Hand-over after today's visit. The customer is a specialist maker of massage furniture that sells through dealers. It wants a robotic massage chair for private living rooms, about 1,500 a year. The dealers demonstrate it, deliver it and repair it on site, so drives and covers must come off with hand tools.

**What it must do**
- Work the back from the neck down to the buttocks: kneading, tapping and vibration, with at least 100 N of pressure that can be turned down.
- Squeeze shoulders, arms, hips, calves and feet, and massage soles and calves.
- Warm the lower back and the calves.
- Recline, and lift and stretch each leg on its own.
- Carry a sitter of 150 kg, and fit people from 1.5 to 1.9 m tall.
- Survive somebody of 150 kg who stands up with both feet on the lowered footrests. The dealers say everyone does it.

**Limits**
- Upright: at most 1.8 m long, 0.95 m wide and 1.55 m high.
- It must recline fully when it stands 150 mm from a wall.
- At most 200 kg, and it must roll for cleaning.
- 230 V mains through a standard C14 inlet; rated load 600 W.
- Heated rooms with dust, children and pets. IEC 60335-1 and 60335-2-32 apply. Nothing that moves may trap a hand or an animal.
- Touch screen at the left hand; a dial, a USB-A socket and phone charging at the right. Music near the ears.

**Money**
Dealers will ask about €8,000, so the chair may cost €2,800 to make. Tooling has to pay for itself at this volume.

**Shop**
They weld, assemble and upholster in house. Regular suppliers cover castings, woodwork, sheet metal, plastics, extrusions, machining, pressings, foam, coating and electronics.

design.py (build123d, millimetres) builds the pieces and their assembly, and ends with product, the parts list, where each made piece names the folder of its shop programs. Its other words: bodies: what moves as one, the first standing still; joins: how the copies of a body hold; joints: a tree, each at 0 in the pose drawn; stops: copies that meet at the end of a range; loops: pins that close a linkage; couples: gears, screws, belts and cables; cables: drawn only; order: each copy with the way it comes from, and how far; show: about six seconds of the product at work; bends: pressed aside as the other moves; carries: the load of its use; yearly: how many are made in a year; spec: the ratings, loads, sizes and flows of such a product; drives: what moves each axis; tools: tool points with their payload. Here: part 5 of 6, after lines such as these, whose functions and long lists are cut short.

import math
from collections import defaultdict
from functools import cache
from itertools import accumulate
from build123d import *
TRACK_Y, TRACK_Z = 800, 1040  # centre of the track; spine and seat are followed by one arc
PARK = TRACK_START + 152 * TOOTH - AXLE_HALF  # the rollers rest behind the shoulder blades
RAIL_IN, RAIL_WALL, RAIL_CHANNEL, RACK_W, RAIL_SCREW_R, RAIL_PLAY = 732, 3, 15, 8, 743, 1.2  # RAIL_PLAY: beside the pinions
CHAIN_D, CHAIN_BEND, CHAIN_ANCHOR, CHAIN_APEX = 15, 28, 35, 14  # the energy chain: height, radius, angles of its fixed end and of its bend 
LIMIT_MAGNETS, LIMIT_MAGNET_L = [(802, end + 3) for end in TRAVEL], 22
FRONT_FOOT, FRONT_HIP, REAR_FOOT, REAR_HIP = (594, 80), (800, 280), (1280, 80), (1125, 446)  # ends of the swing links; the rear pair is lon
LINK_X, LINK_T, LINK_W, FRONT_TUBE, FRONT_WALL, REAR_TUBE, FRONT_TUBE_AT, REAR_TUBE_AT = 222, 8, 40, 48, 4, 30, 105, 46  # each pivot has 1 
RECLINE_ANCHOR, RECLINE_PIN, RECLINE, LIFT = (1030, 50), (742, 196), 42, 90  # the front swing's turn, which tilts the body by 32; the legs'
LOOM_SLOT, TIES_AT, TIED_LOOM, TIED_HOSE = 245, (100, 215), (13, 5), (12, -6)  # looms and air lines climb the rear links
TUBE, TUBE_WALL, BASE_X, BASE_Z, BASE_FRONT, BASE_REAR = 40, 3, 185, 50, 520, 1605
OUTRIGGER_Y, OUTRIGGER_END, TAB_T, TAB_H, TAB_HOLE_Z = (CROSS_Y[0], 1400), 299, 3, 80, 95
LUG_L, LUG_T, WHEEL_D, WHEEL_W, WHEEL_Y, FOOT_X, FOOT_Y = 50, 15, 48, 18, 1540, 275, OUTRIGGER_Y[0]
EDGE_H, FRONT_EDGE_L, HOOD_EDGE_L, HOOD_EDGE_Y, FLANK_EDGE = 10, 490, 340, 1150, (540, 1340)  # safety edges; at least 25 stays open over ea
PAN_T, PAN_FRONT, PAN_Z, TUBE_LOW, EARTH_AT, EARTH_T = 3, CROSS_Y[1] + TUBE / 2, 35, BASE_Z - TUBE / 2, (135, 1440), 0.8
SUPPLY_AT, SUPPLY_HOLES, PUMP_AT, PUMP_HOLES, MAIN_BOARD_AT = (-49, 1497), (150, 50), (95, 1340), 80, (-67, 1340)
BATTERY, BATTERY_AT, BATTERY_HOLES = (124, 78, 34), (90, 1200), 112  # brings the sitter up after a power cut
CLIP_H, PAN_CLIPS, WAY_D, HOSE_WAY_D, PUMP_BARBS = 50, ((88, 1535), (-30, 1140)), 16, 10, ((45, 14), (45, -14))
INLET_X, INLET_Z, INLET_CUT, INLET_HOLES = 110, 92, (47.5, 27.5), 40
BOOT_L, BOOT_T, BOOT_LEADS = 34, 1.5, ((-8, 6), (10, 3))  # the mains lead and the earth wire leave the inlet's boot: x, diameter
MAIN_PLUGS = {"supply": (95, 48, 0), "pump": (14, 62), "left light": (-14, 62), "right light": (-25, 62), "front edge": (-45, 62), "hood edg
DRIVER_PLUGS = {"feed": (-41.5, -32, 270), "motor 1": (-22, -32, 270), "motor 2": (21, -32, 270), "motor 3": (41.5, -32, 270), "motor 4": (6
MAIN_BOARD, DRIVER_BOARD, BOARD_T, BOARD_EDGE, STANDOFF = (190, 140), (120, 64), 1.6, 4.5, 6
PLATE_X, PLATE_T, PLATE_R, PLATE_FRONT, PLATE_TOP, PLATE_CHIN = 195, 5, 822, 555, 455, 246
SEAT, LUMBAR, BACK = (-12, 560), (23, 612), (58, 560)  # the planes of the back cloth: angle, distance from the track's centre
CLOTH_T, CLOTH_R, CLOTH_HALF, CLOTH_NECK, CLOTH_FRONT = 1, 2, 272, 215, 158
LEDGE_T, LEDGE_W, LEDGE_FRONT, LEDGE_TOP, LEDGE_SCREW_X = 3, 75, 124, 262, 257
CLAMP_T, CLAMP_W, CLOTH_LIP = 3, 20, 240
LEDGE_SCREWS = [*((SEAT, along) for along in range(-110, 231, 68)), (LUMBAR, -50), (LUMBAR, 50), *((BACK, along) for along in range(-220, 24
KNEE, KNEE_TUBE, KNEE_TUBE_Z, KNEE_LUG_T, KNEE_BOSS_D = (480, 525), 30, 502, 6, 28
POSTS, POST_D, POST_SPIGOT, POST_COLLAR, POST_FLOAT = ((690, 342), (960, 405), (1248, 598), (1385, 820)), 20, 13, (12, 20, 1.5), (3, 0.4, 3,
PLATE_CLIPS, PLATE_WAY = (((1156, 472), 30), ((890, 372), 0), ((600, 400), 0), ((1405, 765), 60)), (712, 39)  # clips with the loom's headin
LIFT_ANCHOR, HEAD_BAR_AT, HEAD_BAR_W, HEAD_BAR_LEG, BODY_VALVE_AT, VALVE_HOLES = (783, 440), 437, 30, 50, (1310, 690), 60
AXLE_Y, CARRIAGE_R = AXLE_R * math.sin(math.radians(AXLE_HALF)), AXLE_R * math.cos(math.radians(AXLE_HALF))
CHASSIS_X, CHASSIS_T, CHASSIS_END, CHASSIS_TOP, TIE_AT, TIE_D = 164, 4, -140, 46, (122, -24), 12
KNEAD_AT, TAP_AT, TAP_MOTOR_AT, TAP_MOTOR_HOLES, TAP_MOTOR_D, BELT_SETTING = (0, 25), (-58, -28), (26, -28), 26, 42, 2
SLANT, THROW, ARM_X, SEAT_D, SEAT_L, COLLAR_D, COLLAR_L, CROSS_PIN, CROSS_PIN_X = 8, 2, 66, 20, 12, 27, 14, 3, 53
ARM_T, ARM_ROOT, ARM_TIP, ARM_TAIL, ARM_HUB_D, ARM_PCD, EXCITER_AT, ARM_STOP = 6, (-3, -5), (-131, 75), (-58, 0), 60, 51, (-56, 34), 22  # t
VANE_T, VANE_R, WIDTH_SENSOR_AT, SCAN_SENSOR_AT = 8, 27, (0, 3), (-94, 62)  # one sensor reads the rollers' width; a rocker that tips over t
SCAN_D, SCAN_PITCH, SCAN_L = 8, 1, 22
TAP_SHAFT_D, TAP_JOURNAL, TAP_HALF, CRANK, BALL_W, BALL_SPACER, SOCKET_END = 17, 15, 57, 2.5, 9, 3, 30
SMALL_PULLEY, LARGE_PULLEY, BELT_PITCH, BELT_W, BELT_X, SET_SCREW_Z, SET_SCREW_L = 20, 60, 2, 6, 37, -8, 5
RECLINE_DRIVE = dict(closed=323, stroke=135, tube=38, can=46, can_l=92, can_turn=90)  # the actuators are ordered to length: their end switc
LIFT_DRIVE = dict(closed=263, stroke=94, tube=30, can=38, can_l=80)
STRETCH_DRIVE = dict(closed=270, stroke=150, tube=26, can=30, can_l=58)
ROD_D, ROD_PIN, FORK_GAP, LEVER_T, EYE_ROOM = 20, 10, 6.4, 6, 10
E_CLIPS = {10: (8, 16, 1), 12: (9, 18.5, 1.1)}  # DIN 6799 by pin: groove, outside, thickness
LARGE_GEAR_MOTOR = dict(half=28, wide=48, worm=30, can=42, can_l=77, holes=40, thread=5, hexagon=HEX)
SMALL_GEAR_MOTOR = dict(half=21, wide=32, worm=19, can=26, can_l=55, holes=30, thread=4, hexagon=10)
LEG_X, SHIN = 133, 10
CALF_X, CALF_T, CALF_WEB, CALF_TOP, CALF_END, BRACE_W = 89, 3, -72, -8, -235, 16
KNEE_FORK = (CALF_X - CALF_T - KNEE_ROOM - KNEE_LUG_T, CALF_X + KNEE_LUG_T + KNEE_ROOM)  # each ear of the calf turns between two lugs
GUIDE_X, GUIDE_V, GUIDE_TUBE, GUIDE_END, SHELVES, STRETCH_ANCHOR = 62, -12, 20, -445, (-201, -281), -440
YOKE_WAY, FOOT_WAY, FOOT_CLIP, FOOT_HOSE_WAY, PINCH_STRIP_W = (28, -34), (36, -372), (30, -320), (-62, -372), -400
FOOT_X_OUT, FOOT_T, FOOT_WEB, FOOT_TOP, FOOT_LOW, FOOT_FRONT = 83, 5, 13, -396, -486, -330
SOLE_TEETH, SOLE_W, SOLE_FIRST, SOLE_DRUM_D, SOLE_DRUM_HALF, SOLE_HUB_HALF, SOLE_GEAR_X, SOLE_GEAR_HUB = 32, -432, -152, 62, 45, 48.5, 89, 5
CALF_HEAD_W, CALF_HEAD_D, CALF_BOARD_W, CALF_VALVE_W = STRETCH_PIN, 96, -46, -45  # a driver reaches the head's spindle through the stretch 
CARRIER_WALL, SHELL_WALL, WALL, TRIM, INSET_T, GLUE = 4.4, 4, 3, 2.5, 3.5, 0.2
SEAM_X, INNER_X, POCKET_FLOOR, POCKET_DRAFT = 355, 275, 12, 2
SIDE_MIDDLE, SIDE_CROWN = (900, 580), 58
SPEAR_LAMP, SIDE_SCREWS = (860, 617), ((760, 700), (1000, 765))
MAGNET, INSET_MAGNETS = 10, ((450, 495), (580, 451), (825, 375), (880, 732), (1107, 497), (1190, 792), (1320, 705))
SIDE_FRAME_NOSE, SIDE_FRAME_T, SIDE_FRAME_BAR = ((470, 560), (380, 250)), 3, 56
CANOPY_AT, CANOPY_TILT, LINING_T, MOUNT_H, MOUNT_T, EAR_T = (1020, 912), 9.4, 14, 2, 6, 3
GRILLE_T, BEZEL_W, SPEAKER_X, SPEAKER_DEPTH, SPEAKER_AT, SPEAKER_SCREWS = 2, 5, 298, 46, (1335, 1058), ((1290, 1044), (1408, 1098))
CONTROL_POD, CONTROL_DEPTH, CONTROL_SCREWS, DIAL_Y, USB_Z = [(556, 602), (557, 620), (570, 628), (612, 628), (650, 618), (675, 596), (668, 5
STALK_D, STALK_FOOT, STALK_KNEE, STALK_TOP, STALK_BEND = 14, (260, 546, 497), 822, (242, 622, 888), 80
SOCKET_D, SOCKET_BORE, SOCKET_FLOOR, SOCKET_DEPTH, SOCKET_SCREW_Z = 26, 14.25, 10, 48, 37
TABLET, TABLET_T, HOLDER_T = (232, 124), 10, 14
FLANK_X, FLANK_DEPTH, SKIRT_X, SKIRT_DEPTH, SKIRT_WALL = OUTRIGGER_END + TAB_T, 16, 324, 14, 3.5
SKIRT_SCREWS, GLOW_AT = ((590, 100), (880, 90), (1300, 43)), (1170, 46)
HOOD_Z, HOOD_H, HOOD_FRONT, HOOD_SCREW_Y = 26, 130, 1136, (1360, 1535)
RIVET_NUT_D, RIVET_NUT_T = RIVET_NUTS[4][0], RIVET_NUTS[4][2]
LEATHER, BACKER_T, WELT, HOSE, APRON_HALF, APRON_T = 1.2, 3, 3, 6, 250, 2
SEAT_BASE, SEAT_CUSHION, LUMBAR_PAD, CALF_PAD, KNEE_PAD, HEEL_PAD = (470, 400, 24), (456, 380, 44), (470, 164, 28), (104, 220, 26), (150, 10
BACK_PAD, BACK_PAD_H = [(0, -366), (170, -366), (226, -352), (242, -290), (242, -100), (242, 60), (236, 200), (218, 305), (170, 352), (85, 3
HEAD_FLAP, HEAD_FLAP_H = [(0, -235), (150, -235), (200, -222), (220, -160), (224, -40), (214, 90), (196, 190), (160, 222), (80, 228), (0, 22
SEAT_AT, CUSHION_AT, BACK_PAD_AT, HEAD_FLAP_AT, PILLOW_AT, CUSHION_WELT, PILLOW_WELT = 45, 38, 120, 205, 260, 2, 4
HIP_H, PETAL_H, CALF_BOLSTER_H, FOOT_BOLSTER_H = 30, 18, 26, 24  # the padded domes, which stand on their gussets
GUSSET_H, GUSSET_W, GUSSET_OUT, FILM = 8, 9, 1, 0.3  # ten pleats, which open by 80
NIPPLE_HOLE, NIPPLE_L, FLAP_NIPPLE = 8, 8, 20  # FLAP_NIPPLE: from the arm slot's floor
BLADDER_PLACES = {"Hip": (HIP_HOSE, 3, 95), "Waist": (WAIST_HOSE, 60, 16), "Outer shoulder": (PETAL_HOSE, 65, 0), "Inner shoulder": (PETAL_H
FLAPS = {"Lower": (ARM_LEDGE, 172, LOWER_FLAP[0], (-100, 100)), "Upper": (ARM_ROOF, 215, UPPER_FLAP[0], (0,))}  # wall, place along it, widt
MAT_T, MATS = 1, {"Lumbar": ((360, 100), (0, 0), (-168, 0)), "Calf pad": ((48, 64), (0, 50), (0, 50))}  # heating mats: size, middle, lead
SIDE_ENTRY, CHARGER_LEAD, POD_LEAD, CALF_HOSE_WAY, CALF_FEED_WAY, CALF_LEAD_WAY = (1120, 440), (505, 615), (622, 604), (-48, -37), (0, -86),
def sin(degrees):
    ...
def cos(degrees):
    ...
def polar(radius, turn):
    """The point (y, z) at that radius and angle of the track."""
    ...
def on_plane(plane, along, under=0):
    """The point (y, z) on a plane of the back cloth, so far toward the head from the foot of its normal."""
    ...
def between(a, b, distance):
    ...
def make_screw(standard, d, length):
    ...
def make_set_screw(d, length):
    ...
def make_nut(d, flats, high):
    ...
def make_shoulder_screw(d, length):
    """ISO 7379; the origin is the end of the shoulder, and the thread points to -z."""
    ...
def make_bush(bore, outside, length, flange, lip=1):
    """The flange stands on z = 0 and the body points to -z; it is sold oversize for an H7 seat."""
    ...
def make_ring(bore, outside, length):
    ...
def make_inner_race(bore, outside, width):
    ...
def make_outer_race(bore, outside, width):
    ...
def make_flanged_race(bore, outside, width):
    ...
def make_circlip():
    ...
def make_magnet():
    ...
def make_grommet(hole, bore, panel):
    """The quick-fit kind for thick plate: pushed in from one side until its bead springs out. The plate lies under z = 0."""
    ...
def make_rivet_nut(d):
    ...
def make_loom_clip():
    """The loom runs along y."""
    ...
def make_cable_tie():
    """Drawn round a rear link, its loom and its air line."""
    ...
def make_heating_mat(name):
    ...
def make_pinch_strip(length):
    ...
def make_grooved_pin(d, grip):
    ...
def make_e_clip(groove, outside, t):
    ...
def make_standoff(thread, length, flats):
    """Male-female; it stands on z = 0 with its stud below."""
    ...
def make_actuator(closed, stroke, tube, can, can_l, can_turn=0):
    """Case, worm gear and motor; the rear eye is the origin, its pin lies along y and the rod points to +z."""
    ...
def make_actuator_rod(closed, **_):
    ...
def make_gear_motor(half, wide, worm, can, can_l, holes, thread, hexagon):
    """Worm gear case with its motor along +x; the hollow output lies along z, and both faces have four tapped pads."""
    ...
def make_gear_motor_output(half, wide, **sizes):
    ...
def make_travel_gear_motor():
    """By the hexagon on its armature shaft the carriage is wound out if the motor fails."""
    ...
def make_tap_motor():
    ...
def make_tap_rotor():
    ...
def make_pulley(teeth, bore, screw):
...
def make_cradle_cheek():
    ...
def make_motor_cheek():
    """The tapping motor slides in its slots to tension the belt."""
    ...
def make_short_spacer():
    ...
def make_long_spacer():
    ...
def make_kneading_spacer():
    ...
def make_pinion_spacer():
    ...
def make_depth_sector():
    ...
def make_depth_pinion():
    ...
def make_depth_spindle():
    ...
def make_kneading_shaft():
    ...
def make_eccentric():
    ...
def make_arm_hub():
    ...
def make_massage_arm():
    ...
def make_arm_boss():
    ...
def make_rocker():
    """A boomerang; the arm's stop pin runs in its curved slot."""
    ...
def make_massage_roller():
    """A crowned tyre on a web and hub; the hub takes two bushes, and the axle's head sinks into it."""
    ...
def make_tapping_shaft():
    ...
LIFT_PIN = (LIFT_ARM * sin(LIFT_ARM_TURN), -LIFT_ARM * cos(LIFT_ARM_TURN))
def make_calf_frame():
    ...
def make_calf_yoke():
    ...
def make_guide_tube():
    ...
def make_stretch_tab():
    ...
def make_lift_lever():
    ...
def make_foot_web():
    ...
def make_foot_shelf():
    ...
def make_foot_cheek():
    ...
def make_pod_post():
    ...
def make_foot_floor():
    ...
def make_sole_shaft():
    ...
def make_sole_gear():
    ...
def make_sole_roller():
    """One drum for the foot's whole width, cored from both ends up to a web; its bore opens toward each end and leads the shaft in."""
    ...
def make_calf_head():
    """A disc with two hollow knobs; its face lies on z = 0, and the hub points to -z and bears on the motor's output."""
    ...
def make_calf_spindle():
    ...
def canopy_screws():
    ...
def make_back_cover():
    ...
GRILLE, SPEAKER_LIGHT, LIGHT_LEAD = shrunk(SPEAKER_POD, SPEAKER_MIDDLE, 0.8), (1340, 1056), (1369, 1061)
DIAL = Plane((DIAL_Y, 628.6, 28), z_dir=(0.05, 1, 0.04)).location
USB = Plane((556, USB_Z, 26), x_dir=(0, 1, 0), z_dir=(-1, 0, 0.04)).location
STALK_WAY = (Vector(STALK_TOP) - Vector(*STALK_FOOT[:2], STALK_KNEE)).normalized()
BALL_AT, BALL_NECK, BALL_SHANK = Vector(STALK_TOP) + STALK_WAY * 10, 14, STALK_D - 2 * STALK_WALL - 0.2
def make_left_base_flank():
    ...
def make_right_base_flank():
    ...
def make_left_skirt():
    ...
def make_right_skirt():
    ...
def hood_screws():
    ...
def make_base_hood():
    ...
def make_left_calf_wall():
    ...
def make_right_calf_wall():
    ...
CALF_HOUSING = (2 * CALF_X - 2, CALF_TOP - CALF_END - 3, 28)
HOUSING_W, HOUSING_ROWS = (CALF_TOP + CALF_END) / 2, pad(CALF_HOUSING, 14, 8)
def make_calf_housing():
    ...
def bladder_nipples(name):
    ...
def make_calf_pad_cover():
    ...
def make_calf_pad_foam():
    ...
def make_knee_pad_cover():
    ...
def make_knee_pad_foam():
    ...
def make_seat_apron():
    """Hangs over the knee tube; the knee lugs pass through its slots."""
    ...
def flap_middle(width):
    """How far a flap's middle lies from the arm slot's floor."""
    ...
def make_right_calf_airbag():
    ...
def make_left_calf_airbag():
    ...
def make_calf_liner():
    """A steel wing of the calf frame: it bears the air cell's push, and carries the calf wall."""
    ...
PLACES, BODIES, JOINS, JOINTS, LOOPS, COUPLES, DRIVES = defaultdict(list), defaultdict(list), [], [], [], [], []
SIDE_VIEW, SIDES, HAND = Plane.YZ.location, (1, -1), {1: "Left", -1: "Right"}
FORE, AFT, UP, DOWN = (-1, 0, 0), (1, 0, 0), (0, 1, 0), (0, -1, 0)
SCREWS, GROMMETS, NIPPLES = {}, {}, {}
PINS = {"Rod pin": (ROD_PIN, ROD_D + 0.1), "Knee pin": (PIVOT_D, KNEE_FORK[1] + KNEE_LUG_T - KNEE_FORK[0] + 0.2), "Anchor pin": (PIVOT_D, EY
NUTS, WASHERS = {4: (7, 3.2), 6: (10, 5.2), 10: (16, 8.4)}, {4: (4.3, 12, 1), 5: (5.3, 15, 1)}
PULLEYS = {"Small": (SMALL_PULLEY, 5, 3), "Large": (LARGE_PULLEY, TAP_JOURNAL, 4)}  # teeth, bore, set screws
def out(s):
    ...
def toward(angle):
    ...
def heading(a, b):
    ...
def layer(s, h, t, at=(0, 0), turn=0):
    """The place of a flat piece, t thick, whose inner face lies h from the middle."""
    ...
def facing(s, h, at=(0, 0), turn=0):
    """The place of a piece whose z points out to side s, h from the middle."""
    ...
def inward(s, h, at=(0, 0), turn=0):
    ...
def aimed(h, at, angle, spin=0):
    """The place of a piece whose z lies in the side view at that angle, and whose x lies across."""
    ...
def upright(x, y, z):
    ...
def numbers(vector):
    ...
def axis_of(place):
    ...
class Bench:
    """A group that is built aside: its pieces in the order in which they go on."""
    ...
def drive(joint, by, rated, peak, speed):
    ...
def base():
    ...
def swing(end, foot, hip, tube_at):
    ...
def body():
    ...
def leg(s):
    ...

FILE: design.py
def upholster(bench, name, spot, under, join="sew", welt=0, heated=0):
    """Foam, fixed with spray glue, in its leather cover; on a piped base if it has a welt. heated: the height of a pad that has a mat under its cover."""
    if welt:
        under, spot = bench.put(f"{name} welt", spot, travel=60, **{join: under}), spot * Pos(0, 0, welt)
    filling = bench.put(f"{name} foam", spot, travel=60, glue=under)
    if heated:
        bench.put(f"{name} heating mat", spot * Pos(*MATS[name][1], heated - LEATHER - MAT_T), glue=filling)
    return bench.put(f"{name} cover", spot, travel=60, **{join: under})


def padded_cell(bench, name, hand, gusset_at, dome_at, bladder_at, under, key):
    cell, back = Bench(f"{bench.name} {hand}{name.lower()} cell", bench.body, bench.frame), -axis_of(bladder_at)
    prefix = f"{hand}{name.lower()}".capitalize()
    skin = cell.put(f"{prefix} airbag", dome_at)
    filling = cell.put(f"{prefix} foam", dome_at, way=back, glue=skin)
    cell.put(f"{name} gusset", gusset_at, way=back, sew=skin, glue=under)
    cell.put(f"{name} bladder", bladder_at, way=back, glue=filling + under)
    NIPPLES[key] = sorted((bench.frame * bladder_at * Pos(*at, -BACKER_T) * Rot(X=180) for at in bladder_nipples(name)), key=lambda place: place.position.Y)
    bench.take(cell, -back, 40)
    return skin


def air_cell(bench, name, s, h, under, key):
    """On the sitter's side of a backer whose face lies h from the middle."""
    nipple, turn, along = BLADDER_PLACES[name]
    return padded_cell(bench, name, HAND[s] + " ", layer(s, h - GUSSET_H, GUSSET_H), Pos(0, 0, s * (h - GUSSET_H)), inward(s, h, nipple, turn) * Pos(-along, 0, 0), under, key)


def airbag(bench, name, s, h, under):
    """An air cell with its backer, on a wall that lies h from the middle; it comes from ahead, and is pressed on."""
    cell = Bench(f"{HAND[s].lower()} {name.lower()} airbag", bench.body)
    bag = air_cell(cell, name, s, h - BACKER_T, cell.put(f"{name} backer", layer(s, h - BACKER_T, BACKER_T), glue=under), (name, s))
    bench.take(cell, out(-s), 40)
    bench.brought((0, 0, -s * (h - 120)), (-500, 150, 0))
    return bag


def arm_flap(bench, name, s, under):
    """An air cell on the ledge or under the roof of the arm slot; its x points to the slot's floor."""
    (wall, along, width, _), flip = FLAPS[name], name == "Upper"
    hand = -s if flip else s
    spot = aimed(s * (SEAM_X - POCKET_FLOOR), between(*wall, along), heading(*wall) + 90) * Rot(Y=180 * flip - hand * POCKET_DRAFT) * Rot(Z=90 - 90 * hand) * Pos(-flap_middle(width), 0, GLUE / 4)
    back = bench.put(f"{name} arm backer", spot, way=out(-s), travel=110, glue=under)
    face = spot * Pos(0, 0, BACKER_T)
    padded_cell(bench, f"{name} arm", "", face, face * Pos(0, 0, GUSSET_H), face * Rot(Z=90), back, (name, s))
    bench.brought(axis_of(spot) * (BACKER_T + NIPPLE_L + 0.2), (0, 0, -110 * s))

def side_carrier(s):
    bench, floor = Bench(f"{HAND[s].lower()} carrier", "body"), SEAM_X - POCKET_FLOOR
    wall = bench.put(f"{HAND[s]} carrier", Pos(0, 0, s * SEAM_X))
    for name in FLAPS:
        arm_flap(bench, name, s, wall)
    for name in ("Hip", "Waist"):
        airbag(bench, name, s, INNER_X, wall)
    if s < 0:
        pod_bench, place = Bench("control pod", "body"), Pos(0, 0, -floor)
        pod = pod_bench.put("Control pod", place)
        pod_bench.put("Control dial", place * DIAL, glue=pod)
        pod_bench.put("USB socket", place * USB, glue=pod)
        bench.take(pod_bench, out(1), 90)
        bench.screws("TAPPING", 4.2, 16, *(facing(-1, floor + SHELL_WALL, at) for at in CONTROL_SCREWS))
        bench.put("Charging pad", Pos(0, 0, GLUE - floor), travel=90, glue=wall)
    return bench


def stalk():
    bench, ball = Bench("stalk", "body"), (BALL_AT.Y, BALL_AT.Z)
    tube = bench.put("Stalk", upright(*STALK_FOOT))
    bench.put("Stalk ball joint", upright(*BALL_AT), way=(STALK_WAY.Y, STALK_WAY.Z, STALK_WAY.X), glue=tube)
    back = aimed(BALL_AT.X, (ball[0] + BALL_NECK + HOLDER_T, ball[1]), 180)
    bench.put("Tablet holder", back, way=AFT)
    bench.put("Tablet", back, way=AFT)
    bench.put("Tablet screen", back, too=True)
    return bench


def canopy_bench():
    bench = Bench("canopy", "body")
    hood = bench.put("Canopy", CANOPY)
    bench.put("Canopy lining", CANOPY, way=toward(CANOPY_TILT - 90), travel=450, glue=hood)
    bench.put("Canopy edge", CANOPY, way=toward(170), travel=100, glue=hood)
    return bench


def speaker(s):
    bench = Bench(f"{HAND[s].lower()} speaker", "body")
    crown = SPEAKER_X - SPEAKER_DEPTH
    pod = bench.put(f"{HAND[s]} speaker pod", Pos(0, 0, s * SPEAKER_X))
    bench.put("Speaker", inward(s, crown + WALL, SPEAKER_AT), way=out(s), travel=70, glue=pod)
    grille = bench.put("Speaker grille", layer(s, crown - GRILLE_T - GLUE, GRILLE_T), way=out(-s), glue=pod)
    bench.put("Speaker bezel", layer(s, crown - 2 * GRILLE_T - GLUE, GRILLE_T), way=out(-s), glue=grille)
    bench.put("Head light", inward(s, crown - GRILLE_T - GLUE, SPEAKER_LIGHT, 10), glue=grille)
    return bench


def base_side(s):
    bench = Bench(f"{HAND[s].lower()} base side", "base")
    flank = bench.put(f"{HAND[s]} base flank", Pos(0, 0, s * FLANK_X))
    bench.put(f"{HAND[s]} flank edge", Pos(0, 0, s * FLANK_X), way=UP, glue=flank)
    bench.put("Floor light", facing(s, FLANK_X + FLANK_DEPTH, GLOW_AT), glue=flank)
    bench.put(f"{HAND[s]} skirt", Pos(0, 0, s * SKIRT_X), way=out(s))
    bench.screws("TAPPING", 4.2, 13, *(inward(s, FLANK_X + FLANK_DEPTH - WALL, at) for at in SKIRT_SCREWS))
    return bench


def side_shells(bench, s):
    side, place = HAND[s].lower(), Pos(0, 0, s * SEAM_X)
    bench.take(side_carrier(s), out(s), 260)
    truss, lit, panel = bench.put("Side frame", layer(s, SEAM_X, SIDE_FRAME_T), way=out(s)), Bench(f"{side} shell", "body"), Bench(f"{side} inset", "body")
    skin = lit.put(f"{HAND[s]} side shell", place)
    lit.put("Spear lamp", inward(s, SEAM_X + SIDE_CROWN - SHELL_WALL, SPEAR_LAMP), glue=skin)
    lit.put(f"{HAND[s]} accent", place, way=out(s), glue=skin)
    bench.take(lit, out(s), 80)
    bench.put("Post collar", *(facing(s, SEAM_X + SIDE_FRAME_T, at) for at in POSTS), travel=70)
    bench.screws("ISO7380", POST_THREAD, 20, *(facing(s, SEAM_X + SIDE_FRAME_T + POST_STEP + POST_COLLAR[2], at) for at in POSTS))
    bench.screws("TAPPING", 4.2, 16, *(facing(s, SEAM_X + SIDE_FRAME_T + SHELL_WALL, at) for at in SIDE_SCREWS))
    grey = panel.put(f"{HAND[s]} side inset", place)
    panel.put("Magnet", *(facing(s, SEAM_X + SIDE_FRAME_T, at) for at in INSET_MAGNETS), way=out(-s), travel=15, glue=grey, magnet=truss)
    for trim in ("spear", "spear lens"):
        panel.put(f"{HAND[s]} {trim}", place, way=out(s), glue=grey)
    bench.take(panel, out(s), 80)
    petal = airbag(bench, "Outer shoulder", s, INNER_X, [f"{HAND[s]} carrier-1"])
    airbag(bench, "Inner shoulder", s, INNER_X - BACKER_T - GUSSET_H - PETAL_H, petal)


def chair():
    bench, lug = base(), BASE_X + TUBE / 2 + LUG_T
    for end, foot_at, hip, tube_at in (("Front", FRONT_FOOT, FRONT_HIP, FRONT_TUBE_AT), ("Rear", REAR_FOOT, REAR_HIP, REAR_TUBE_AT)):
        bench.take(swing(end, foot_at, hip, tube_at), UP, 100)
        bench.put("Link screw", *(facing(s, lug, foot_at) for s in SIDES), travel=30)
    by = bench.actuator("Recline", "recline", RECLINE_DRIVE, aimed(0, RECLINE_ANCHOR, heading(RECLINE_ANCHOR, RECLINE_PIN), 90), math.dist(RECLINE_ANCHOR, RECLINE_PIN), (0, 200, 0))
    bench.pinned("Anchor pin", facing(1, PINS["Anchor pin"][1] / 2, RECLINE_ANCHOR), clip_turn=-90)
    bench.pinned("Rod pin", facing(1, ROD_D / 2 + 0.05, RECLINE_PIN), "recline rod")
    bench.joint("recline", "hinge", "base", "front swing", Pos(*FRONT_FOOT), range=[0, RECLINE])
    bench.joint("rear swing", "hinge", "base", "rear swing", Pos(*REAR_FOOT))
    bench.joint("hip", "hinge", "front swing", "body", Pos(*FRONT_HIP))
    bench.loop("body", "rear swing", Pos(*REAR_HIP))
    bench.loop("recline rod", "front swing", Pos(*RECLINE_PIN))
    drive("recline", by, 1000, 1200, 1.6)  # 6,000 N on a lever of 170 or more
    for s in SIDES:
        bench.take(base_side(s), out(s), 40)
        bench.screws("TAPPING", 4.2, 13, *(inward(s, OUTRIGGER_END, (y, TAB_HOLE_Z)) for y in OUTRIGGER_Y))
    hood = bench.put("Base hood", upright(0, 0, HOOD_Z), way=AFT, travel=620)
    bench.put("Hood edge", upright(0, HOOD_EDGE_Y, HOOD_Z + HOOD_H), glue=hood)
    bench.put("Front edge", aimed(0, (BASE_FRONT, BASE_Z - 6), 180), glue=["Base cross tube-1"])  # the heel wheels and their lugs close on it
    bench.screws("ISO7380", 4, 16, *(upright(x, y, BASE_Z + TUBE / 2 + RIVET_NUT_T + WALL) for x, y in hood_screws()))
    bench.take(body(), UP, 400)
    bench.body = "body"
    bench.put("Link screw", *(facing(s, lug, at) for s in SIDES for at in (FRONT_HIP, REAR_HIP)), travel=30)
    for s in SIDES:
        side, knee = HAND[s].lower(), Pos(*KNEE, s * LEG_X)
        pin = tuple((knee * Rot(Z=-SHIN) * Pos(*LIFT_PIN)).position)[:2]
        x = s * (lug + EYE_ROOM / 2)
        shin = leg(s)
        bench.take(shin, FORE, 200)
        for k in SIDES:
            bench.pinned("Knee pin", knee * facing(k, KNEE_FORK[1] + KNEE_LUG_T + 0.1), shin.body, 180)
        by = bench.actuator("Lift", f"{side} lift", LIFT_DRIVE, aimed(x, LIFT_ANCHOR, heading(LIFT_ANCHOR, pin), 90), math.dist(LIFT_ANCHOR, pin), (0, -32, 0), (0, 0, 180 * s))
        bench.put("Pivot screw", facing(s, lug, LIFT_ANCHOR), travel=160)
        bench.pinned("Rod pin", facing(s, abs(x) + ROD_D / 2 + 0.05, pin), f"{side} lift rod", 90 * s)
        bench.joint(f"{side} lift", "hinge", "body", shin.body, facing(-1, -s * LEG_X, KNEE), range=[0, LIFT])
        bench.loop(f"{side} lift rod", shin.body, Pos(*pin, x))
        drive(f"{side} lift", by, 180, 215, 5)  # 4,000 N on a lever of 45 to 66
    cloth = bench.put("Back cloth", aimed(0, on_plane(LUMBAR, 0, CLOTH_T), LUMBAR[0] + 90, 90), travel=100)
    bench.put("Cloth clamp", *(aimed(s * LEDGE_SCREW_X, on_plane(LUMBAR, 0), LUMBAR[0] + 90, 90) for s in SIDES), way=UP, travel=100)
    bench.screws("ISO7380", 4, 10, *(aimed(s * LEDGE_SCREW_X, on_plane(plane, along, -CLAMP_T), plane[0] + 90) for s in SIDES for plane, along in LEDGE_SCREWS))
    pad_at = lambda plane, along, high=0: aimed(0, on_plane(plane, along, -high), plane[0] + 90)
    upholster(bench, "Lumbar", pad_at(LUMBAR, 0), cloth, heated=LUMBAR_PAD[2])
    seat = upholster(bench, "Seat base", pad_at(SEAT, SEAT_AT), cloth)
    upholster(bench, "Seat cushion", pad_at(SEAT, CUSHION_AT, SEAT_BASE[2]), seat, welt=CUSHION_WELT)
    back = upholster(bench, "Back pad", pad_at(BACK, BACK_PAD_AT), cloth)
    flap = upholster(bench, "Head flap", pad_at(BACK, HEAD_FLAP_AT, BACK_PAD_H), back)
    upholster(bench, "Pillow", pad_at(BACK, PILLOW_AT, BACK_PAD_H + HEAD_FLAP_H), flap, welt=PILLOW_WELT)
    for s in SIDES:
        bench.take(speaker(s), toward(150), 250)
        bench.screws("TAPPING", 4.2, 16, *(facing(s, SPEAKER_X + EAR_T, at) for at in SPEAKER_SCREWS))
    bench.take(canopy_bench(), toward(90 + CANOPY_TILT), 400)
    bench.screws("TAPPING", 4.2, 19, *(CANOPY * Pos(*at, MOUNT_H) * Rot(X=180) for at in canopy_screws()))
    for s in SIDES:
        side_shells(bench, s)
    bench.take(stalk(), UP, SOCKET_DEPTH + 10)
    bench.put("Set screw M6", aimed(STALK_FOOT[0], (STALK_FOOT[1] - SOCKET_D / 2, STALK_FOOT[2] + SOCKET_SCREW_Z), 180), travel=8)
    return bench


CANOPY = aimed(0, CANOPY_AT, 90 + CANOPY_TILT)
CARRIAGE = SIDE_VIEW * Pos(TRACK_Y, TRACK_Z) * Rot(Z=PARK) * Pos(0, -CARRIAGE_R) * Rot(Y=180)
ORDER = chair().steps


# Mains: 110 to 240 V, 6 A at most, by the fused (T 6.3 A) and switched inlet to the supply, whose terminals are covered; the frame's earth wire has its own screw in the pan.
# 24 V, 25 A: supply to the main board. Always on, each by its fuse: lights 0.25 A (0.5), USB socket and charger 1 A (1.5), 5 V converter and relay 0.7 A (1.5).
# Drive rail, behind the 30 A stop relay, each by its fuse: carriage 11.2 A (15), each leg 3.8 A (5), pump, side valves and lumbar mat 2.5 A (3), each seat actuator 3 A (4).
#   Only one leg moves at a time, so the whole massage at rated load takes 21.8 A. While a leg lifts, pump, valves, heaters and exciters rest (19.9 A); while the chair reclines, the carriage rests (16.6 A).
#   Battery, 24 V, 2 Ah (5): charged at 0.1 A while the drives rest, by a step-up converter on the main board, since its 20 cells need about 29 V. In a power cut the dial's push switch connects it; only while the dial is held down does it feed the 5 V converter, the relay and one drive after another: feet in, legs down, back up. So it doesn't run flat while the chair is switched off.
#   The stop key on the tablet clears a latch that holds the relay, so that all motors halt, all heaters go off and all valves vent until a new start. The controller reads the key, and drops the relay on a fault.
# 5 V, 3 A: made on the main board for logic, speakers, tablet and dial. Each driver board makes its own 5 V, 0.1 A, by a switching regulator.
# Main board: three 3.6 A bridges for the recline and both lift actuators, which sense their current, with inputs for their Hall counters; switches for pump, eight valves, lumbar mat and lights; the speakers' amplifier.
#   It reads the safety edges on both flanks, the hood and the front tube; a pressed or broken one stops recline and lifts, and backs them off.
#   Its two looms climb the rear links, and carry the fused rails and the RS-485 bus on to the three driver boards.
# Carriage board: 3.6 A bridges for the travel (2.5 A), depth (2.5), kneading (2.5) and tapping (2.2) motors, and one for the exciters (0.8); a switch for the heaters (0.7); inputs for Hall counters and the track, width and scan sensors.
#   The depth motor's current gives the rollers' force, which is held to 120 N; the scan sensor finds the shoulder, where the rocker tips over.
# Leg boards: bridges for the stretch actuator (1.5 A) and the sole and calf motors (0.9 each); switches for four valves and the calf mat (0.5); an input for the pinch strip, which stops the leg as it folds.
# All worms and screws lock themselves, so there are no brakes.
# Air, 0.4 bar: each of the pump's outlets feeds one side's valve group, and through its gallery that of the leg; each valve fills or vents one cell, or two in a row.
CABLES, LEAD, AIR, PLASTIC = [], "black rubber", "#d8d8d0 plastic", "black plastic"


def on(body, *points, frame=Location()):
    return [(body, (frame * Pos(*point)).position) for point in points]


def plug(board, copy, name, body):
    """A lead's end on a board's plug, and the point where it has left the plug's housing."""
    x, y, *way = (MAIN_PLUGS if board == "Main board" else DRIVER_PLUGS)[name]
    lying = [(x + along * cos(turn), y + along * sin(turn), BOARD_T + high) for turn in way for along, high in ((-8, 1), (12, 4))]
    return on(body, *(lying or [(x, y, BOARD_T + high) for high in (1, 24 if board == "Main board" else 12)]), frame=PLACES[board][copy])


def barb(body, nipple):
    return on(body, (0, 0, NIPPLE_L + 12), (0, 0, NIPPLE_L), frame=nipple)


def beside(s, *points):
    return on("body", *((s * h, y, z) for h, y, z in points))


def through_clip(s, k, aside=0):
    """Toward the head or the knee through a clip on the side plate."""
    (y, z), turn = PLATE_CLIPS[k]
    return beside(s, *((PLATE_X + PLATE_T + CLIP_H + aside, y + along * cos(turn), z + along * sin(turn)) for along in ((-10, 10) if turn else (10, -10))))


def way_in(s):
    """From the junction through the side plate's grommet."""
    y, z = polar(*PLATE_WAY)
    return beside(s, JUNCTION, (252, 1196, 500), (250, y - 20, z + 16), (230, y - 3, z + 2), (PLATE_X + 12, y, z), (PLATE_X - 4, y, z))


def cable(d, finish, *stretches):
    stations = [station for stretch in stretches for station in stretch]
    steps = [(b - a).normalized() for (_, a), (_, b) in zip(stations, stations[1:])]
    ways = [steps[0], *((a + b).normalized() for a, b in zip(steps, steps[1:])), steps[-1]]
    CABLES.append({"d": d, "finish": finish, "through": [[body, [round(value, 1) for value in at], numbers(way)] for (body, at), way in zip(stations, ways)]})


def wire_base():
    main, clip_z = lambda name: plug("Main board", 0, name, "base"), PAN_Z + PAN_T + CLIP_H
    mains, earth = (on("base", *((INLET_X + x, y, INLET_Z) for y in (1586, BASE_REAR - BOOT_L))) for x, _ in BOOT_LEADS)
    cable(6, LEAD, mains, on("base", (*PAN_CLIPS[0], clip_z), (84, 1514, 86), (63, 1504, 78), (55, 1502, 58)))
    cable(3, "#9ac020 plastic", earth, on("base", (128, 1520, 86), (135, 1475, 46), (EARTH_AT[0], EARTH_AT[1] + 14, 41.2)))
    cable(8, LEAD, main("supply"), on("base", (66, 1400, 62), (68, 1428, 86), (58, 1456, 84), (55, 1465, 58)))
    cable(4, LEAD, main("pump"), on("base", (-44, 1388, 84), (0, 1346, 80), (33, 1340, 74)))
    cable(4, LEAD, main("battery"), on("base", (-52, 1262, 80), (-14, 1234, 62), (14, 1218, 56), (BATTERY_AT[0] - BATTERY[0] / 2, 1216, 55)))
    cable(5, LEAD, main("recline"), on("base", (0, 1262, 84), (-28, 1200, 78), (*PAN_CLIPS[1], clip_z), (-14, 1100, 94), (36, 1070, 104)), on("recline actuator", (45, 1032, 80), (45, 1015, 69)))
    ahead = lambda x: on("base", (x, 1384, 78), (x, 1200, 76), (x, 1124, 76))
    cable(3, LEAD, main("front edge"), ahead(-112), on("base", (-150, 1045, 74), (-160, 1000, 62), (-161, 950, 60), (-161, 650, 60), (-160, 600, 62), (-156, 564, 72), (-150, 520, 72.5), (-150, 515, 52)))
    cable(3, LEAD, main("hood edge"), ahead(-118), on("base", (-120, 1112, 100), (-120, 1124, 156), (-120, HOOD_EDGE_Y - 7, HOOD_Z + HOOD_H + 5)))
    for s, (barb_x, barb_y) in zip(SIDES, PUMP_BARBS):
        to_flank = lambda aside: on("base", (s * 150, 1085 + aside, 76), (s * 215, 1064 + aside, 76))
        cable(3, LEAD, main(f"{HAND[s].lower()} light"), ahead(-88 + 5 * s), to_flank(0), on("base", (s * 270, 1062, 50), (s * 305, 1062, 46), (s * 318, 1062, 46), (s * 320.5, 1070, 46)))
        cable(3, LEAD, main(f"{HAND[s].lower()} edge"), ahead(-103 + 4 * s), to_flank(4), on("base", (s * 290, 1066, 84), (s * 299, 1066, 130), (s * 299, 1066, 198), (s * (FLANK_X + 0.5), 1066, 206)))

        def climb(tied, x, aside):
            """It bends on the axes of the link's two pivots, so that its length stays the same."""
            ties = PLACES["Cable tie"][:2] if s > 0 else PLACES["Cable tie"][2:]
            run = on("rear swing", (tied[0] + 3, tied[1], -45), (*tied, -12), (*tied, 12), frame=ties[0]) + on("rear swing", (*tied, -12), (*tied, 12), (tied[0] + 4, tied[1], 50), frame=ties[1])
            return on("base", (s * (x - 12), REAR_FOOT[0] + 44, 76), (s * x, *REAR_FOOT)) + run + beside(s, (x, *REAR_HIP)) + through_clip(s, 0, aside)

        for name, d in ((f"{HAND[s].lower()} loom", 10), *[("carriage", 7)] * (s > 0)):  # the carriage's feed is bound into the left loom
            cable(d, LEAD, main(name), on("base", (-72 + 86 * s, 1288, 96), (s * 164, 1290, 92), (s * 198, REAR_FOOT[0] + 48, 86)), climb(TIED_LOOM, 248, -4), beside(s, JUNCTION))
        x, y, gallery = PUMP_AT[0] + barb_x, PUMP_AT[1] + barb_y, (BODY_VALVE_AT[0] + GALLERY[0][0], BODY_VALVE_AT[1] - GALLERY[0][1])
        cable(HOSE + 2, AIR, on("base", (x, y, 114), (x + 6 * s, y - 4, 128), (s * 44 + 134, y - 24, 128), (s * 205, REAR_FOOT[0] + 56, 104)), climb(TIED_HOSE, 256, 5), beside(s, (252, 1204, 505), (222, 1284, 575), (206, gallery[0], 640), (205, *gallery)))


def wire_side(s):
    side, x, (y, z) = HAND[s].lower(), lambda *points: beside(s, *points), BODY_VALVE_AT
    junction, entry = x(JUNCTION), lambda dy, dz: x(*((h, SIDE_ENTRY[0] + dy, SIDE_ENTRY[1] + dz) for h in (268, 292)))
    cable(5, LEAD, junction, x((254, 1140, 494), (254, 1060, 412), (250, 960, 380)), through_clip(s, 1, -6), x((252, 800, 372)), on(f"{side} lift actuator", (s * 260, 735, 400), (s * 244, 718, 413)))
    cable(5, LEAD, junction, x((238, 1205, 545), (222, 1226, 640), (208, y - 60, z - 2), (205, y - 40, z)))
    to_pod, face = junction + x((250, 1225, 520), (252, 1310, 590)) + through_clip(s, 3) + x((256, 1446, 850), (258, 1462, 960), (280, 1440, 1006), (312, 1400, 1022), (318, 1352, 1050), (308, *SPEAKER_AT), (294, *SPEAKER_AT)), SPEAKER_X - SPEAKER_DEPTH
    cable(4, LEAD, to_pod, x((face + WALL + 17, *SPEAKER_AT)))
    cable(3, LEAD, to_pod, x((284, 1350, 1060), (276, *LIGHT_LEAD), (face + 5, *LIGHT_LEAD), (face - 2, *LIGHT_LEAD), (face - GRILLE_T - 2, LIGHT_LEAD[0] - 6, LIGHT_LEAD[1] - 1)))
    to_side = junction + x((256, 1146, 494), (262, 1126, 466))
    cable(3, LEAD, to_side, entry(0, -9), x((320, 1050, 500), (340, 930, 590), (375, 875, 612), (SEAM_X + SIDE_CROWN - 10, *SPEAR_LAMP)))
    inside = to_side + entry(-8, -4) + x((320, 1000, 480), (330, 720, 530))
    pod = x((350, 650, 556), (351, 630, 592), (345, *POD_LEAD))
    if s > 0:
        cable(5, LEAD, inside, pod, x((300, 612, 612), (268, 598, 656), (246, 630, 760), (242, 654, 808), (242, 655, STALK_TOP[2] + 7 - TABLET[1] / 2)))
    else:
        cable(3, LEAD, inside, pod, x((326, 616, 606), (315, DIAL_Y, 616)))
        cable(3, LEAD, inside, pod, x((326, 612, 606), (320, 592, 608), (317, 572, USB_Z)))
        cable(3, LEAD, inside, x((350, 560, 556), (351, 520, 597), (350, 508, 612), (343, *CHARGER_LEAD)))
        mat = -MATS["Lumbar"][2][0]
        cable(4, LEAD, way_in(s), x((180, *polar(700, 37)), (172, *polar(660, 27)), *((mat, *polar(LUMBAR[1] + under, LUMBAR[0])) for under in (30, 0, LEATHER + MAT_T - LUMBAR_PAD[2]))))
    front, rear = NIPPLES["Lower", s]
    cable(HOSE - 1, AIR, barb("body", front)[::-1], x((338, 782, 636), (350, 796, 650), (351, 804, 668), (351, 830, 750), (351, 835, 778), (338, 835, 790)), barb("body", *NIPPLES["Upper", s]))
    cells = [(x((310, 1075, 505), (308, 1032, 556)), NIPPLES["Hip", s][0]), (x((310, 1150, 560), (308, 1170, 680)), NIPPLES["Waist", s][0]), (x((314, 1180, 600), (310, 1205, 868)), NIPPLES["Outer shoulder", s][0]), (x((328, 1050, 520), (324, 980, 650)), rear)]
    for k, ((run, nipple), outlet) in enumerate(zip(cells, VALVES)):
        top = PLATE_X + PLATE_T + VALVE_TOP
        cable(HOSE - 1, AIR, x((top, y + outlet, z), (top + 14, y + outlet, z - 4), (262, y + outlet, z - 40), (262, 1272 + 6 * k, 560), (262, 1200, 472 - 4 * k), (264, 1146, 446 - 2 * k)), entry(8 * cos(45 * k), 8 * sin(45 * k)), run, barb("body", nipple))


def wire_leg(s):
    side, copy = HAND[s].lower(), 1 if s > 0 else 2
    frame, board = Pos(s * LEG_X, *KNEE) * Rot(X=-SHIN), lambda name: plug("Driver board", copy, name, f"{side} calf")
    calf_way, foot_way = (lambda *points, body=f"{side} {link}": on(body, *points, frame=frame) for link in ("calf", "foot"))
    to_knee = lambda aside: beside(s, (254 + aside, 1060, 408), (250 + aside, 960, 378)) + through_clip(s, 1, aside) + beside(s, (262 + aside, 800, 362), (264 + aside, 690, 380)) + through_clip(s, 2, aside) + beside(s, (236 + aside, 562, 376), (200 + aside, 548, 334 - aside), (154 + aside, 528, 342 - aside), (136 + aside, 510, 410))
    (x, w), feed, web = CALF_LEAD_WAY, CALF_FEED_WAY[1], CALF_WEB + CALF_T
    cable(7, LEAD, beside(s, JUNCTION, (254, 1140, 494)), to_knee(0), calf_way((0, 0, -82), (0, -56, feed), (0, -76, feed - 1), (-3, -91, -104), (-22, -86, -114), (-39, -84, -106)), board("feed")[::-1])
    gallery = BODY_VALVE_AT[0] + GALLERY[1][0], BODY_VALVE_AT[1] - GALLERY[1][1]
    cable(HOSE, AIR, beside(s, (205, *gallery), (206, gallery[0], 640), (228, 1305, 555), (260, 1205, 445), (262, 1130, 410)), to_knee(7), calf_way((s * 18, 0, -86), (s * 20, -46, -90), (s * 20, web + 6, -80), (s * 20, web + 5, CALF_VALVE_W - GALLERY[0][1])))
    cable(3, LEAD, board("valves"), calf_way((-30, -94, -36), (-4, -92, -72), (3, -82, feed + 1), (3.5, -70, feed + 1), (3, -60, -78), (0, -64, -60)))
    cable(3, LEAD, board("left arm"), calf_way((-14, -94, -40), (0, -93, -64), *((0, v, HOUSING_W + MATS["Calf pad"][2][1]) for v in (-101, CALF_WEB - CALF_HOUSING[2] - CALF_PAD[2] + LEATHER + MAT_T))))
    cable(4, LEAD, board("motor 3"), calf_way((48, -86, -103), (x - 2, -84, w + 3), (x, -76, w), (x, -64, w), (x, -54, w - 8), (x, -53, CALF_HEAD_W + 32)))

    def down(dx, dw):
        """Out of the calf, round a loop that takes the stretch, and up through the foot's clip."""
        clip = [(FOOT_CLIP[0] + dx, FOOT_WEB - CLIP_H + dw, FOOT_CLIP[1] + along) for along in (-14, 8)]
        return calf_way((-54 + dx, -90, -104), *((dx - x, v, w + dw) for v in (-78, -64)), (dx - 58, -52, -140), (dx - 50, -45, -215)) + foot_way((dx - 46, -62, -390), (dx - 14, -62, -424 + dw), (dx + 22, -50, -396), *clip)

    cable(4, LEAD, board("motor 1"), calf_way((-30, -92, -100)), down(-3, 1), foot_way((12, -38, -294), (-22, -32, -296)), foot_way((-31, -15, -310), (-31, GUIDE_V, -324), body=f"{side} stretch actuator"))
    cable(4, LEAD, board("motor 2"), calf_way((12, -82, -104), (-20, -79, -104)), down(3, 1), foot_way((46, -50, -296), (58, -48, -330), (60, -50, -410), (62, -62, -446), (62, SOLE_FIRST + 76, SOLE_W - SMALL_GEAR_MOTOR["worm"])))
    cable(3, LEAD, board("sensor"), calf_way((14, -94, -40), (10, -94, -76), (6, -94, -110), (-24, -94, -112)), down(0, -3), foot_way((38, -22, -296), (42, -10, -330), *((FOOT_WAY[0], v, FOOT_WAY[1]) for v in (6, 22)), (FOOT_WAY[0], 29, -382), (FOOT_WAY[0], 25, PINCH_STRIP_W + 7)))
    for k in SIDES:
        outlet = lambda h: calf_way((k * h, web + VALVE_TOP, CALF_VALVE_W), (k * (h + 2), web + VALVE_TOP + 10, CALF_VALVE_W - 1))
        cable(HOSE, AIR, outlet(VALVES[3]), calf_way((k * 44, -24, -42), (k * 60, -40, -38), (k * 80, *CALF_HOSE_WAY), (k * 97, *CALF_HOSE_WAY), (k * 112, -75, -42), (k * 116, -146, -100)), barb(f"{side} calf", *NIPPLES[f"{side} calf", k]))
        loop = [(k * x, -70, w) for x, w in ((17, -371), (12, -432), (20, -448), (36, -454), (51, -446), (56, -426), (48, -398), (54, -383))]  # it takes the stretch
        cable(HOSE, AIR, outlet(VALVES[2]), calf_way((k * 20, -20, -62), *((k * YOKE_WAY[0], YOKE_WAY[1], at) for at in (-94, -112)), (k * 34, -31, -165), (k * 36, -45, -225)), foot_way(*loop, *((k * x, *FOOT_HOSE_WAY) for x in (72, 90)), (k * 108, -76, -350), (k * 114, -116, -326)), barb(f"{side} foot", *NIPPLES[f"{side} foot", k]))

def wire_carriage():
    frame, board = Pos(0, TRACK_Y, TRACK_Z) * Rot(X=PARK) * Pos(0, 0, -CARRIAGE_R) * Rot(Z=180), lambda name: plug("Driver board", 0, name, "carriage")
    way, (y, z) = lambda body, *points: on(body, *points, frame=frame), CHAIN_EAR
    x, shelf, bend = PLATE_X - RAIL_CHANNEL, RAIL_IN - CHAIN_D / 2, math.degrees(CHAIN_BEND / RAIL_IN)
    turns = [(shelf, CHAIN_ANCHOR - 7 * k) for k in range(3)] + [(shelf - CHAIN_BEND * (1 - cos(turn)), CHAIN_APEX - bend * sin(turn)) for turn in range(0, 181, 45)]
    chain = beside(1, *((x, *polar(*at)) for at in (*turns, (shelf - 2 * CHAIN_BEND, 24), (shelf - 2 * CHAIN_BEND, 34)))) + way("carriage", (-x, y + 40, z + 3), (-x, y + 18, z))
    cable(CHAIN_D, PLASTIC, chain)
    cable(9, LEAD, way_in(1), beside(1, (x + 3, *polar(716, 38))), chain, way("carriage", (-174, y + 3, z), (-CHASSIS_X + 8, y, z), (-140, 20, 84), (-106, -20, 58), (-98, -80, 40), (-84, -114, 12), (-64, -114, -26), (-20, -100, -38), (20, -106, -39), (38, -120, -37)), board("feed")[::-1])
    cable(4, LEAD, board("motor 4"), way("carriage", (-90, -118, 6), (-102, -84, -20), (-108, -20, 20), (-115, -10, 28)))
    cable(4, LEAD, board("motor 1"), way("carriage", (30, -118, -38), (60, -110, -30), (96, -112, -16), (106, -104, 40), (116, -80, 58)))
    cable(3, LEAD, board("sensor"), way("carriage", (-40, -110, 28), (-96, -110, -26), (-108, -62, -36), (-145, -42, -35), (-CHASSIS_X + CHASSIS_T, *SENSOR_AT)))
    rise = lambda x: way("carriage", (x, -118, -38), (x - 6, -108, -20))
    to_pivot = lambda s, up: way("carriage", (s * 50, -110, 14 + up), (s * 98, -104, 22 + up), (s * 107, -60, 22 + up), (s * 107, 30, 20 + up))  # what feeds the cradle turns round its axis
    cable(4, LEAD, board("motor 2"), rise(-24), to_pivot(-1, 4), way("carriage", (-102, AXLE_Y + 12, 22)), way("cradle", (-60, 114, 54), (-12, 119, 55), (0, 105, 55)))
    cable(4, LEAD, board("motor 3"), rise(-42), to_pivot(-1, 0), way("carriage", (-104, 62, 18)), way("cradle", (-86, 68, -10), (-58, 36, -28), (-42, *TAP_MOTOR_AT)))
    cable(3, LEAD, board("width"), to_pivot(-1, -4), way("carriage", (-102, 62, 14)), way("cradle", (-76, 70, 4), (-36, 44, 4), (-32, 22, 2), (-32, WIDTH_SENSOR_AT[0] + 6, WIDTH_SENSOR_AT[1])))
    for s in SIDES:
        name, back = f"{HAND[-s].lower()} arm", way("carriage", (s * 107, AXLE_Y - 8, 24), (s * 106, AXLE_Y + 12, 40)) + way("cradle", (s * 100, AXLE_Y - 16, 68))
        cable(4, LEAD, board(name), to_pivot(s, 8), back, way("cradle", (s * 104, 0, 68)), on(name, (0, 0, 24), (0, 0, 14), frame=PLACES["Exciter"][s < 0]))
        cable(3, LEAD, board(name), to_pivot(s, 12), back, way("cradle", (s * 56, 44, 76), (s * 38, -40, 80), (s * 30, -108, 96)), on(f"{HAND[-s].lower()} rocker", (0, 0, 26), (0, 0, 16), frame=PLACES["Roller heater"][s < 0]))
        if s < 0:
            cable(3, LEAD, board("scan"), to_pivot(s, 16), back, way("cradle", (s * 58, 44, 72), (s * 50, -30, 70)), on(name, *((0, 0, SCAN_L - ARM_T + out) for out in (10, 0)), frame=PLACES["Scan sensor"][0]))


JUNCTION = (250, 1184, 494)  # where the looms branch, outside the side plates
wire_base()
wire_carriage()
for hand in SIDES:
    wire_side(hand)
    wire_leg(hand)


def copies(name, piece):
    return [place * piece for place in PLACES[name]]


if __name__ == "__main__":
    assembly = Compound(children=[
        *copies("Base rail", make_base_rail()),  # Base rail
        *copies("Base cross tube", make_base_cross_tube()),  # Base cross tube
        *copies("Outrigger", make_outrigger()),  # Outrigger
        *copies("Outrigger tab", make_outrigger_tab()),  # Outrigger tab
        *copies("Pivot lug", make_pivot_lug()),  # Pivot lug
        *copies("Anchor lug", make_anchor_lug()),  # Anchor lug
        *copies("Base pan", make_base_pan()),  # Base pan
        *copies("Inlet plate", make_inlet_plate()),  # Inlet plate
        *copies("Rivet nut", make_rivet_nut(4)),  # Rivet nut
        *copies("Levelling foot", make_levelling_foot()),  # Levelling foot
        *copies("Nut M10", make_nut(10, *NUTS[10])),  # Nut M10
        *copies("Wheel", make_wheel()),  # Wheel
        *copies("Wheel axle", make_shoulder_screw(12, 20)),  # Wheel axle
        *copies("Power supply", make_power_supply()),  # Power supply
        *copies("Button screw M4x8", make_screw("ISO7380", 4, 8)),  # Button screw M4x8
        *copies("Air pump", make_air_pump()),  # Air pump
        *copies("Battery", make_battery()),  # Battery
        *copies("Earth lock washer", make_ring(4.3, 8, EARTH_T)),  # Earth lock washer
        *copies("Earth lug", make_earth_lug()),  # Earth lug
        *copies("Pan screw M4x10", make_screw("ISO7045", 4, 10)),  # Pan screw M4x10
        *copies("Nut M4", make_nut(4, *NUTS[4])),  # Nut M4
        *copies("Board standoff", make_standoff(3, STANDOFF, 5.5)),  # Board standoff
        *copies("Main board", make_main_board()),  # Main board
        *copies("Pan screw M3x6", make_screw("ISO7045", 3, 6)),  # Pan screw M3x6
        *copies("Loom clip", make_loom_clip()),  # Loom clip
        *copies("Tapping screw 4.2x16", make_screw("TAPPING", 4.2, 16)),  # Tapping screw 4.2x16
        *copies("Mains inlet", make_mains_inlet()),  # Mains inlet
        *copies("Inlet boot", make_inlet_boot()),  # Inlet boot
        *copies("Front swing tube", make_front_swing_tube()),  # Front swing tube
        *copies("Recline lever", make_recline_lever()),  # Recline lever
        *copies("Front link", make_front_link()),  # Front link
        *copies("Link bush", make_bush(12, 14, 9, 20)),  # Link bush
        *copies("Pivot screw", make_shoulder_screw(12, 10)),  # Pivot screw
        *copies("Rear swing tube", make_rear_swing_tube()),  # Rear swing tube
        *copies("Rear link", make_rear_link()),  # Rear link
        *copies("Cable tie", make_cable_tie()),  # Cable tie
        *copies("Recline actuator", make_actuator(**RECLINE_DRIVE)),  # Recline actuator
        *copies("Recline actuator rod", make_actuator_rod(**RECLINE_DRIVE)),  # Recline actuator rod
        *copies("Anchor pin", make_grooved_pin(*PINS["Anchor pin"])),  # Anchor pin
        *copies("E-clip for 12", make_e_clip(*E_CLIPS[12])),  # E-clip for 12
        *copies("Rod pin", make_grooved_pin(*PINS["Rod pin"])),  # Rod pin
        *copies("E-clip for 10", make_e_clip(*E_CLIPS[10])),  # E-clip for 10
        *copies("Left base flank", make_left_base_flank()),  # Left base flank
        *copies("Floor light", make_light_strip(200)),  # Floor light
        *copies("Left skirt", make_left_skirt()),  # Left skirt
        *copies("Tapping screw 4.2x13", make_screw("TAPPING", 4.2, 13)),  # Tapping screw 4.2x13
        *copies("Right base flank", make_right_base_flank()),  # Right base flank
        *copies("Right skirt", make_right_skirt()),  # Right skirt
        *copies("Base hood", make_base_hood()),  # Base hood
        *copies("Button screw M4x16", make_screw("ISO7380", 4, 16)),  # Button screw M4x16
        *copies("Side plate", make_side_plate()),  # Side plate
        *copies("Knee tube", make_knee_tube()),  # Knee tube
        *copies("Belly tube", make_belly_tube()),  # Belly tube
        *copies("Back strap", make_back_strap()),  # Back strap
        *copies("Knee lug", make_knee_lug()),  # Knee lug
        *copies("Pivot boss", make_pivot_boss()),  # Pivot boss
        *copies("Side post", make_side_post()),  # Side post
        *copies("Seat ledge", make_seat_ledge()),  # Seat ledge
        *copies("Canopy mount", make_canopy_mount()),  # Canopy mount
        *copies("Speaker ear", make_speaker_ear()),  # Speaker ear
        *copies("Stalk socket", make_stalk_socket()),  # Stalk socket
        *copies("Knee bush", make_bush(12, 14, 7, 20)),  # Knee bush
        *copies("Carriage chassis", make_carriage_chassis()),  # Carriage chassis
        *copies("Guide bush", make_bush(20, 23, 11.5, 30, 1.5)),  # Guide bush
        *copies("Driver board", make_driver_board()),  # Driver board
        *copies("Grommet 16x4", make_grommet(16, 12, 4)),  # Grommet 16x4
        *copies("Track sensor", make_stud_unit(12, 6, 4, 4)),  # Track sensor
        *copies("Large gear motor", make_gear_motor(**LARGE_GEAR_MOTOR)),  # Large gear motor
        *copies("Large gear motor output", make_gear_motor_output(**LARGE_GEAR_MOTOR)),  # Large gear motor output
        *copies("Button screw M5x12", make_screw("ISO7380", 5, 12)),  # Button screw M5x12
        *copies("Depth gear motor", make_gear_motor(**LARGE_GEAR_MOTOR)),  # Depth gear motor
        *copies("Depth gear motor output", make_gear_motor_output(**LARGE_GEAR_MOTOR)),  # Depth gear motor output
        *copies("Travel gear motor", make_travel_gear_motor()),  # Travel gear motor
        *copies("Travel gear motor output", make_gear_motor_output(**LARGE_GEAR_MOTOR)),  # Travel gear motor output
        *copies("Depth spindle", make_depth_spindle()),  # Depth spindle
        *copies("Pinion spacer", make_pinion_spacer()),  # Pinion spacer
        *copies("Depth pinion", make_depth_pinion()),  # Depth pinion
        *copies("Large washer M5", make_ring(*WASHERS[5])),  # Large washer M5
        *copies("Button screw M5x10", make_screw("ISO7380", 5, 10)),  # Button screw M5x10
        *copies("Carriage axle", make_carriage_axle()),  # Carriage axle
        *copies("Motor cheek", make_motor_cheek()),  # Motor cheek
        *copies("Tapping bearing outer ring", make_flanged_race(15, 24, 5)),  # Tapping bearing outer ring
        *copies("Tapping bearing inner ring", make_inner_race(15, 24, 5)),  # Tapping bearing inner ring
        *copies("Cradle cheek", make_cradle_cheek()),  # Cradle cheek
        *copies("Tapping shaft", make_tapping_shaft()),  # Tapping shaft
        *copies("Tapping motor", make_tap_motor()),  # Tapping motor
        *copies("Tapping motor rotor", make_tap_rotor()),  # Tapping motor rotor
        *copies("Button screw M4x10", make_screw("ISO7380", 4, 10)),  # Button screw M4x10
        *copies("Small pulley", make_pulley(*PULLEYS["Small"])),  # Small pulley
        *copies("Set screw M3", make_set_screw(3, SET_SCREW_L)),  # Set screw M3
        *copies("Large pulley", make_pulley(*PULLEYS["Large"])),  # Large pulley
        *copies("Set screw M4", make_set_screw(4, SET_SCREW_L)),  # Set screw M4
        *copies("Tapping belt", make_belt()),  # Tapping belt
        *copies("Kneading shaft", make_kneading_shaft()),  # Kneading shaft
        *copies("Kneading spacer", make_kneading_spacer()),  # Kneading spacer
        *copies("Arm hub", make_arm_hub()),  # Arm hub
        *copies("Arm bearing outer ring", make_outer_race(20, 42, 12)),  # Arm bearing outer ring
        *copies("Arm bearing inner ring", make_inner_race(20, 42, 12)),  # Arm bearing inner ring
        *copies("Eccentric", make_eccentric()),  # Eccentric
        *copies("Circlip", make_circlip()),  # Circlip
        *copies("Massage arm", make_massage_arm()),  # Massage arm
        *copies("Button screw M4x12", make_screw("ISO7380", 4, 12)),  # Button screw M4x12
        *copies("Exciter", make_stud_unit(32, 14, 5, 5)),  # Exciter
        *copies("Rocker", make_rocker()),  # Rocker
        *copies("Rocker bush", make_bush(8, 10, 7.5, 15)),  # Rocker bush
        *copies("Roller heater", make_stud_unit(20, 16, 4, 5)),  # Roller heater
        *copies("Massage roller", make_massage_roller()),  # Massage roller
        *copies("Roller axle", make_shoulder_screw(8, 25)),  # Roller axle
        *copies("Nut M6", make_nut(6, *NUTS[6])),  # Nut M6
        *copies("Rocker pivot", make_shoulder_screw(12, 20)),  # Rocker pivot
        *copies("Arm boss", make_arm_boss()),  # Arm boss
        *copies("Scan sensor", make_scan_sensor()),  # Scan sensor
        *copies("Spring pin", make_ring(1.8, CROSS_PIN, COLLAR_D - 1)),  # Spring pin
        *copies("Male rod end", make_rod_end(False)),  # Male rod end
        *copies("Male rod end ball", make_rod_end_ball()),  # Male rod end ball
        *copies("Female rod end", make_rod_end(True)),  # Female rod end
        *copies("Female rod end ball", make_rod_end_ball()),  # Female rod end ball
        *copies("Ball spacer", make_ring(6.2, 8.5, BALL_SPACER)),  # Ball spacer
        *copies("Button screw M6x20", make_screw("ISO7380", 6, 20)),  # Button screw M6x20
        *copies("Depth sector", make_depth_sector()),  # Depth sector
        *copies("Short spacer", make_short_spacer()),  # Short spacer
        *copies("Long spacer", make_long_spacer()),  # Long spacer
        *copies("Tie rod", make_tie_rod()),  # Tie rod
        *copies("Button screw M6x16", make_screw("ISO7380", 6, 16)),  # Button screw M6x16
        *copies("Travel pinion", make_travel_pinion()),  # Travel pinion
        *copies("Axle sleeve", make_axle_sleeve()),  # Axle sleeve
        *copies("Guide wheel", make_guide_wheel()),  # Guide wheel
        *copies("Track rail", make_track_rail()),  # Track rail
        *copies("Limit magnet", make_stud_unit(10, LIMIT_MAGNET_L, 4, 5)),  # Limit magnet
        *copies("Valve group", make_valve_group()),  # Valve group
        *copies("Grommet 16x5", make_grommet(16, 12, 5)),  # Grommet 16x5
        *copies("Grommet 16x3", make_grommet(16, 12, 3)),  # Grommet 16x3
        *copies("Head bar", make_head_bar()),  # Head bar
        *copies("Seat apron", make_seat_apron()),  # Seat apron
        *copies("Back cover", make_back_cover()),  # Back cover
        *copies("Calf frame", make_calf_frame()),  # Calf frame
        *copies("Calf yoke", make_calf_yoke()),  # Calf yoke
        *copies("Guide tube", make_guide_tube()),  # Guide tube
        *copies("Stretch tab", make_stretch_tab()),  # Stretch tab
        *copies("Lift lever", make_lift_lever()),  # Lift lever
        *copies("Calf liner", make_calf_liner()),  # Calf liner
        *copies("Grommet 10x6", make_grommet(10, 7, 6)),  # Grommet 10x6
        *copies("Left calf wall", make_left_calf_wall()),  # Left calf wall
        *copies("Magnet", make_magnet()),  # Magnet
        *copies("Right calf wall", make_right_calf_wall()),  # Right calf wall
        *copies("Small gear motor", make_gear_motor(**SMALL_GEAR_MOTOR)),  # Small gear motor
        *copies("Small gear motor output", make_gear_motor_output(**SMALL_GEAR_MOTOR)),  # Small gear motor output
        *copies("Calf spindle", make_calf_spindle()),  # Calf spindle
        *copies("Calf head", make_calf_head()),  # Calf head
        *copies("Large washer M4", make_ring(*WASHERS[4])),  # Large washer M4
        *copies("Calf housing", make_calf_housing()),  # Calf housing
        *copies("Calf pad foam", make_calf_pad_foam()),  # Calf pad foam
        *copies("Calf pad heating mat", make_heating_mat("Calf pad")),  # Calf pad heating mat
        *copies("Calf pad cover", make_calf_pad_cover()),  # Calf pad cover
        *copies("Knee pad foam", make_knee_pad_foam()),  # Knee pad foam
        *copies("Knee pad cover", make_knee_pad_cover()),  # Knee pad cover
        *copies("Left calf airbag", make_left_calf_airbag()),  # Left calf airbag
        *copies("Right calf airbag", make_right_calf_airbag()),  # Right calf airbag
        *copies("Foot web", make_foot_web()),  # Foot web
        *copies("Foot shelf", make_foot_shelf()),  # Foot shelf
        *copies("Foot cheek", make_foot_cheek()),  # Foot cheek
        *copies("Foot floor", make_foot_floor()),  # Foot floor
        *copies("Pod post", make_pod_post()),  # Pod post
        *copies("Pinch strip", make_pinch_strip(140)),  # Pinch strip
        *copies("Stretch actuator", make_actuator(**STRETCH_DRIVE)),  # Stretch actuator
        *copies("Stretch actuator rod", make_actuator_rod(**STRETCH_DRIVE)),  # Stretch actuator rod
        *copies("Sole gear", make_sole_gear()),  # Sole gear
        *copies("Sole roller", make_sole_roller()),  # Sole roller
        *copies("Sole shaft", make_sole_shaft()),  # Sole shaft
        *copies("Sole bearing outer ring", make_flanged_race(TAP_JOURNAL, 24, 5)),  # Sole bearing outer ring
        *copies("Sole bearing inner ring", make_inner_race(TAP_JOURNAL, 24, 5)),  # Sole bearing inner ring
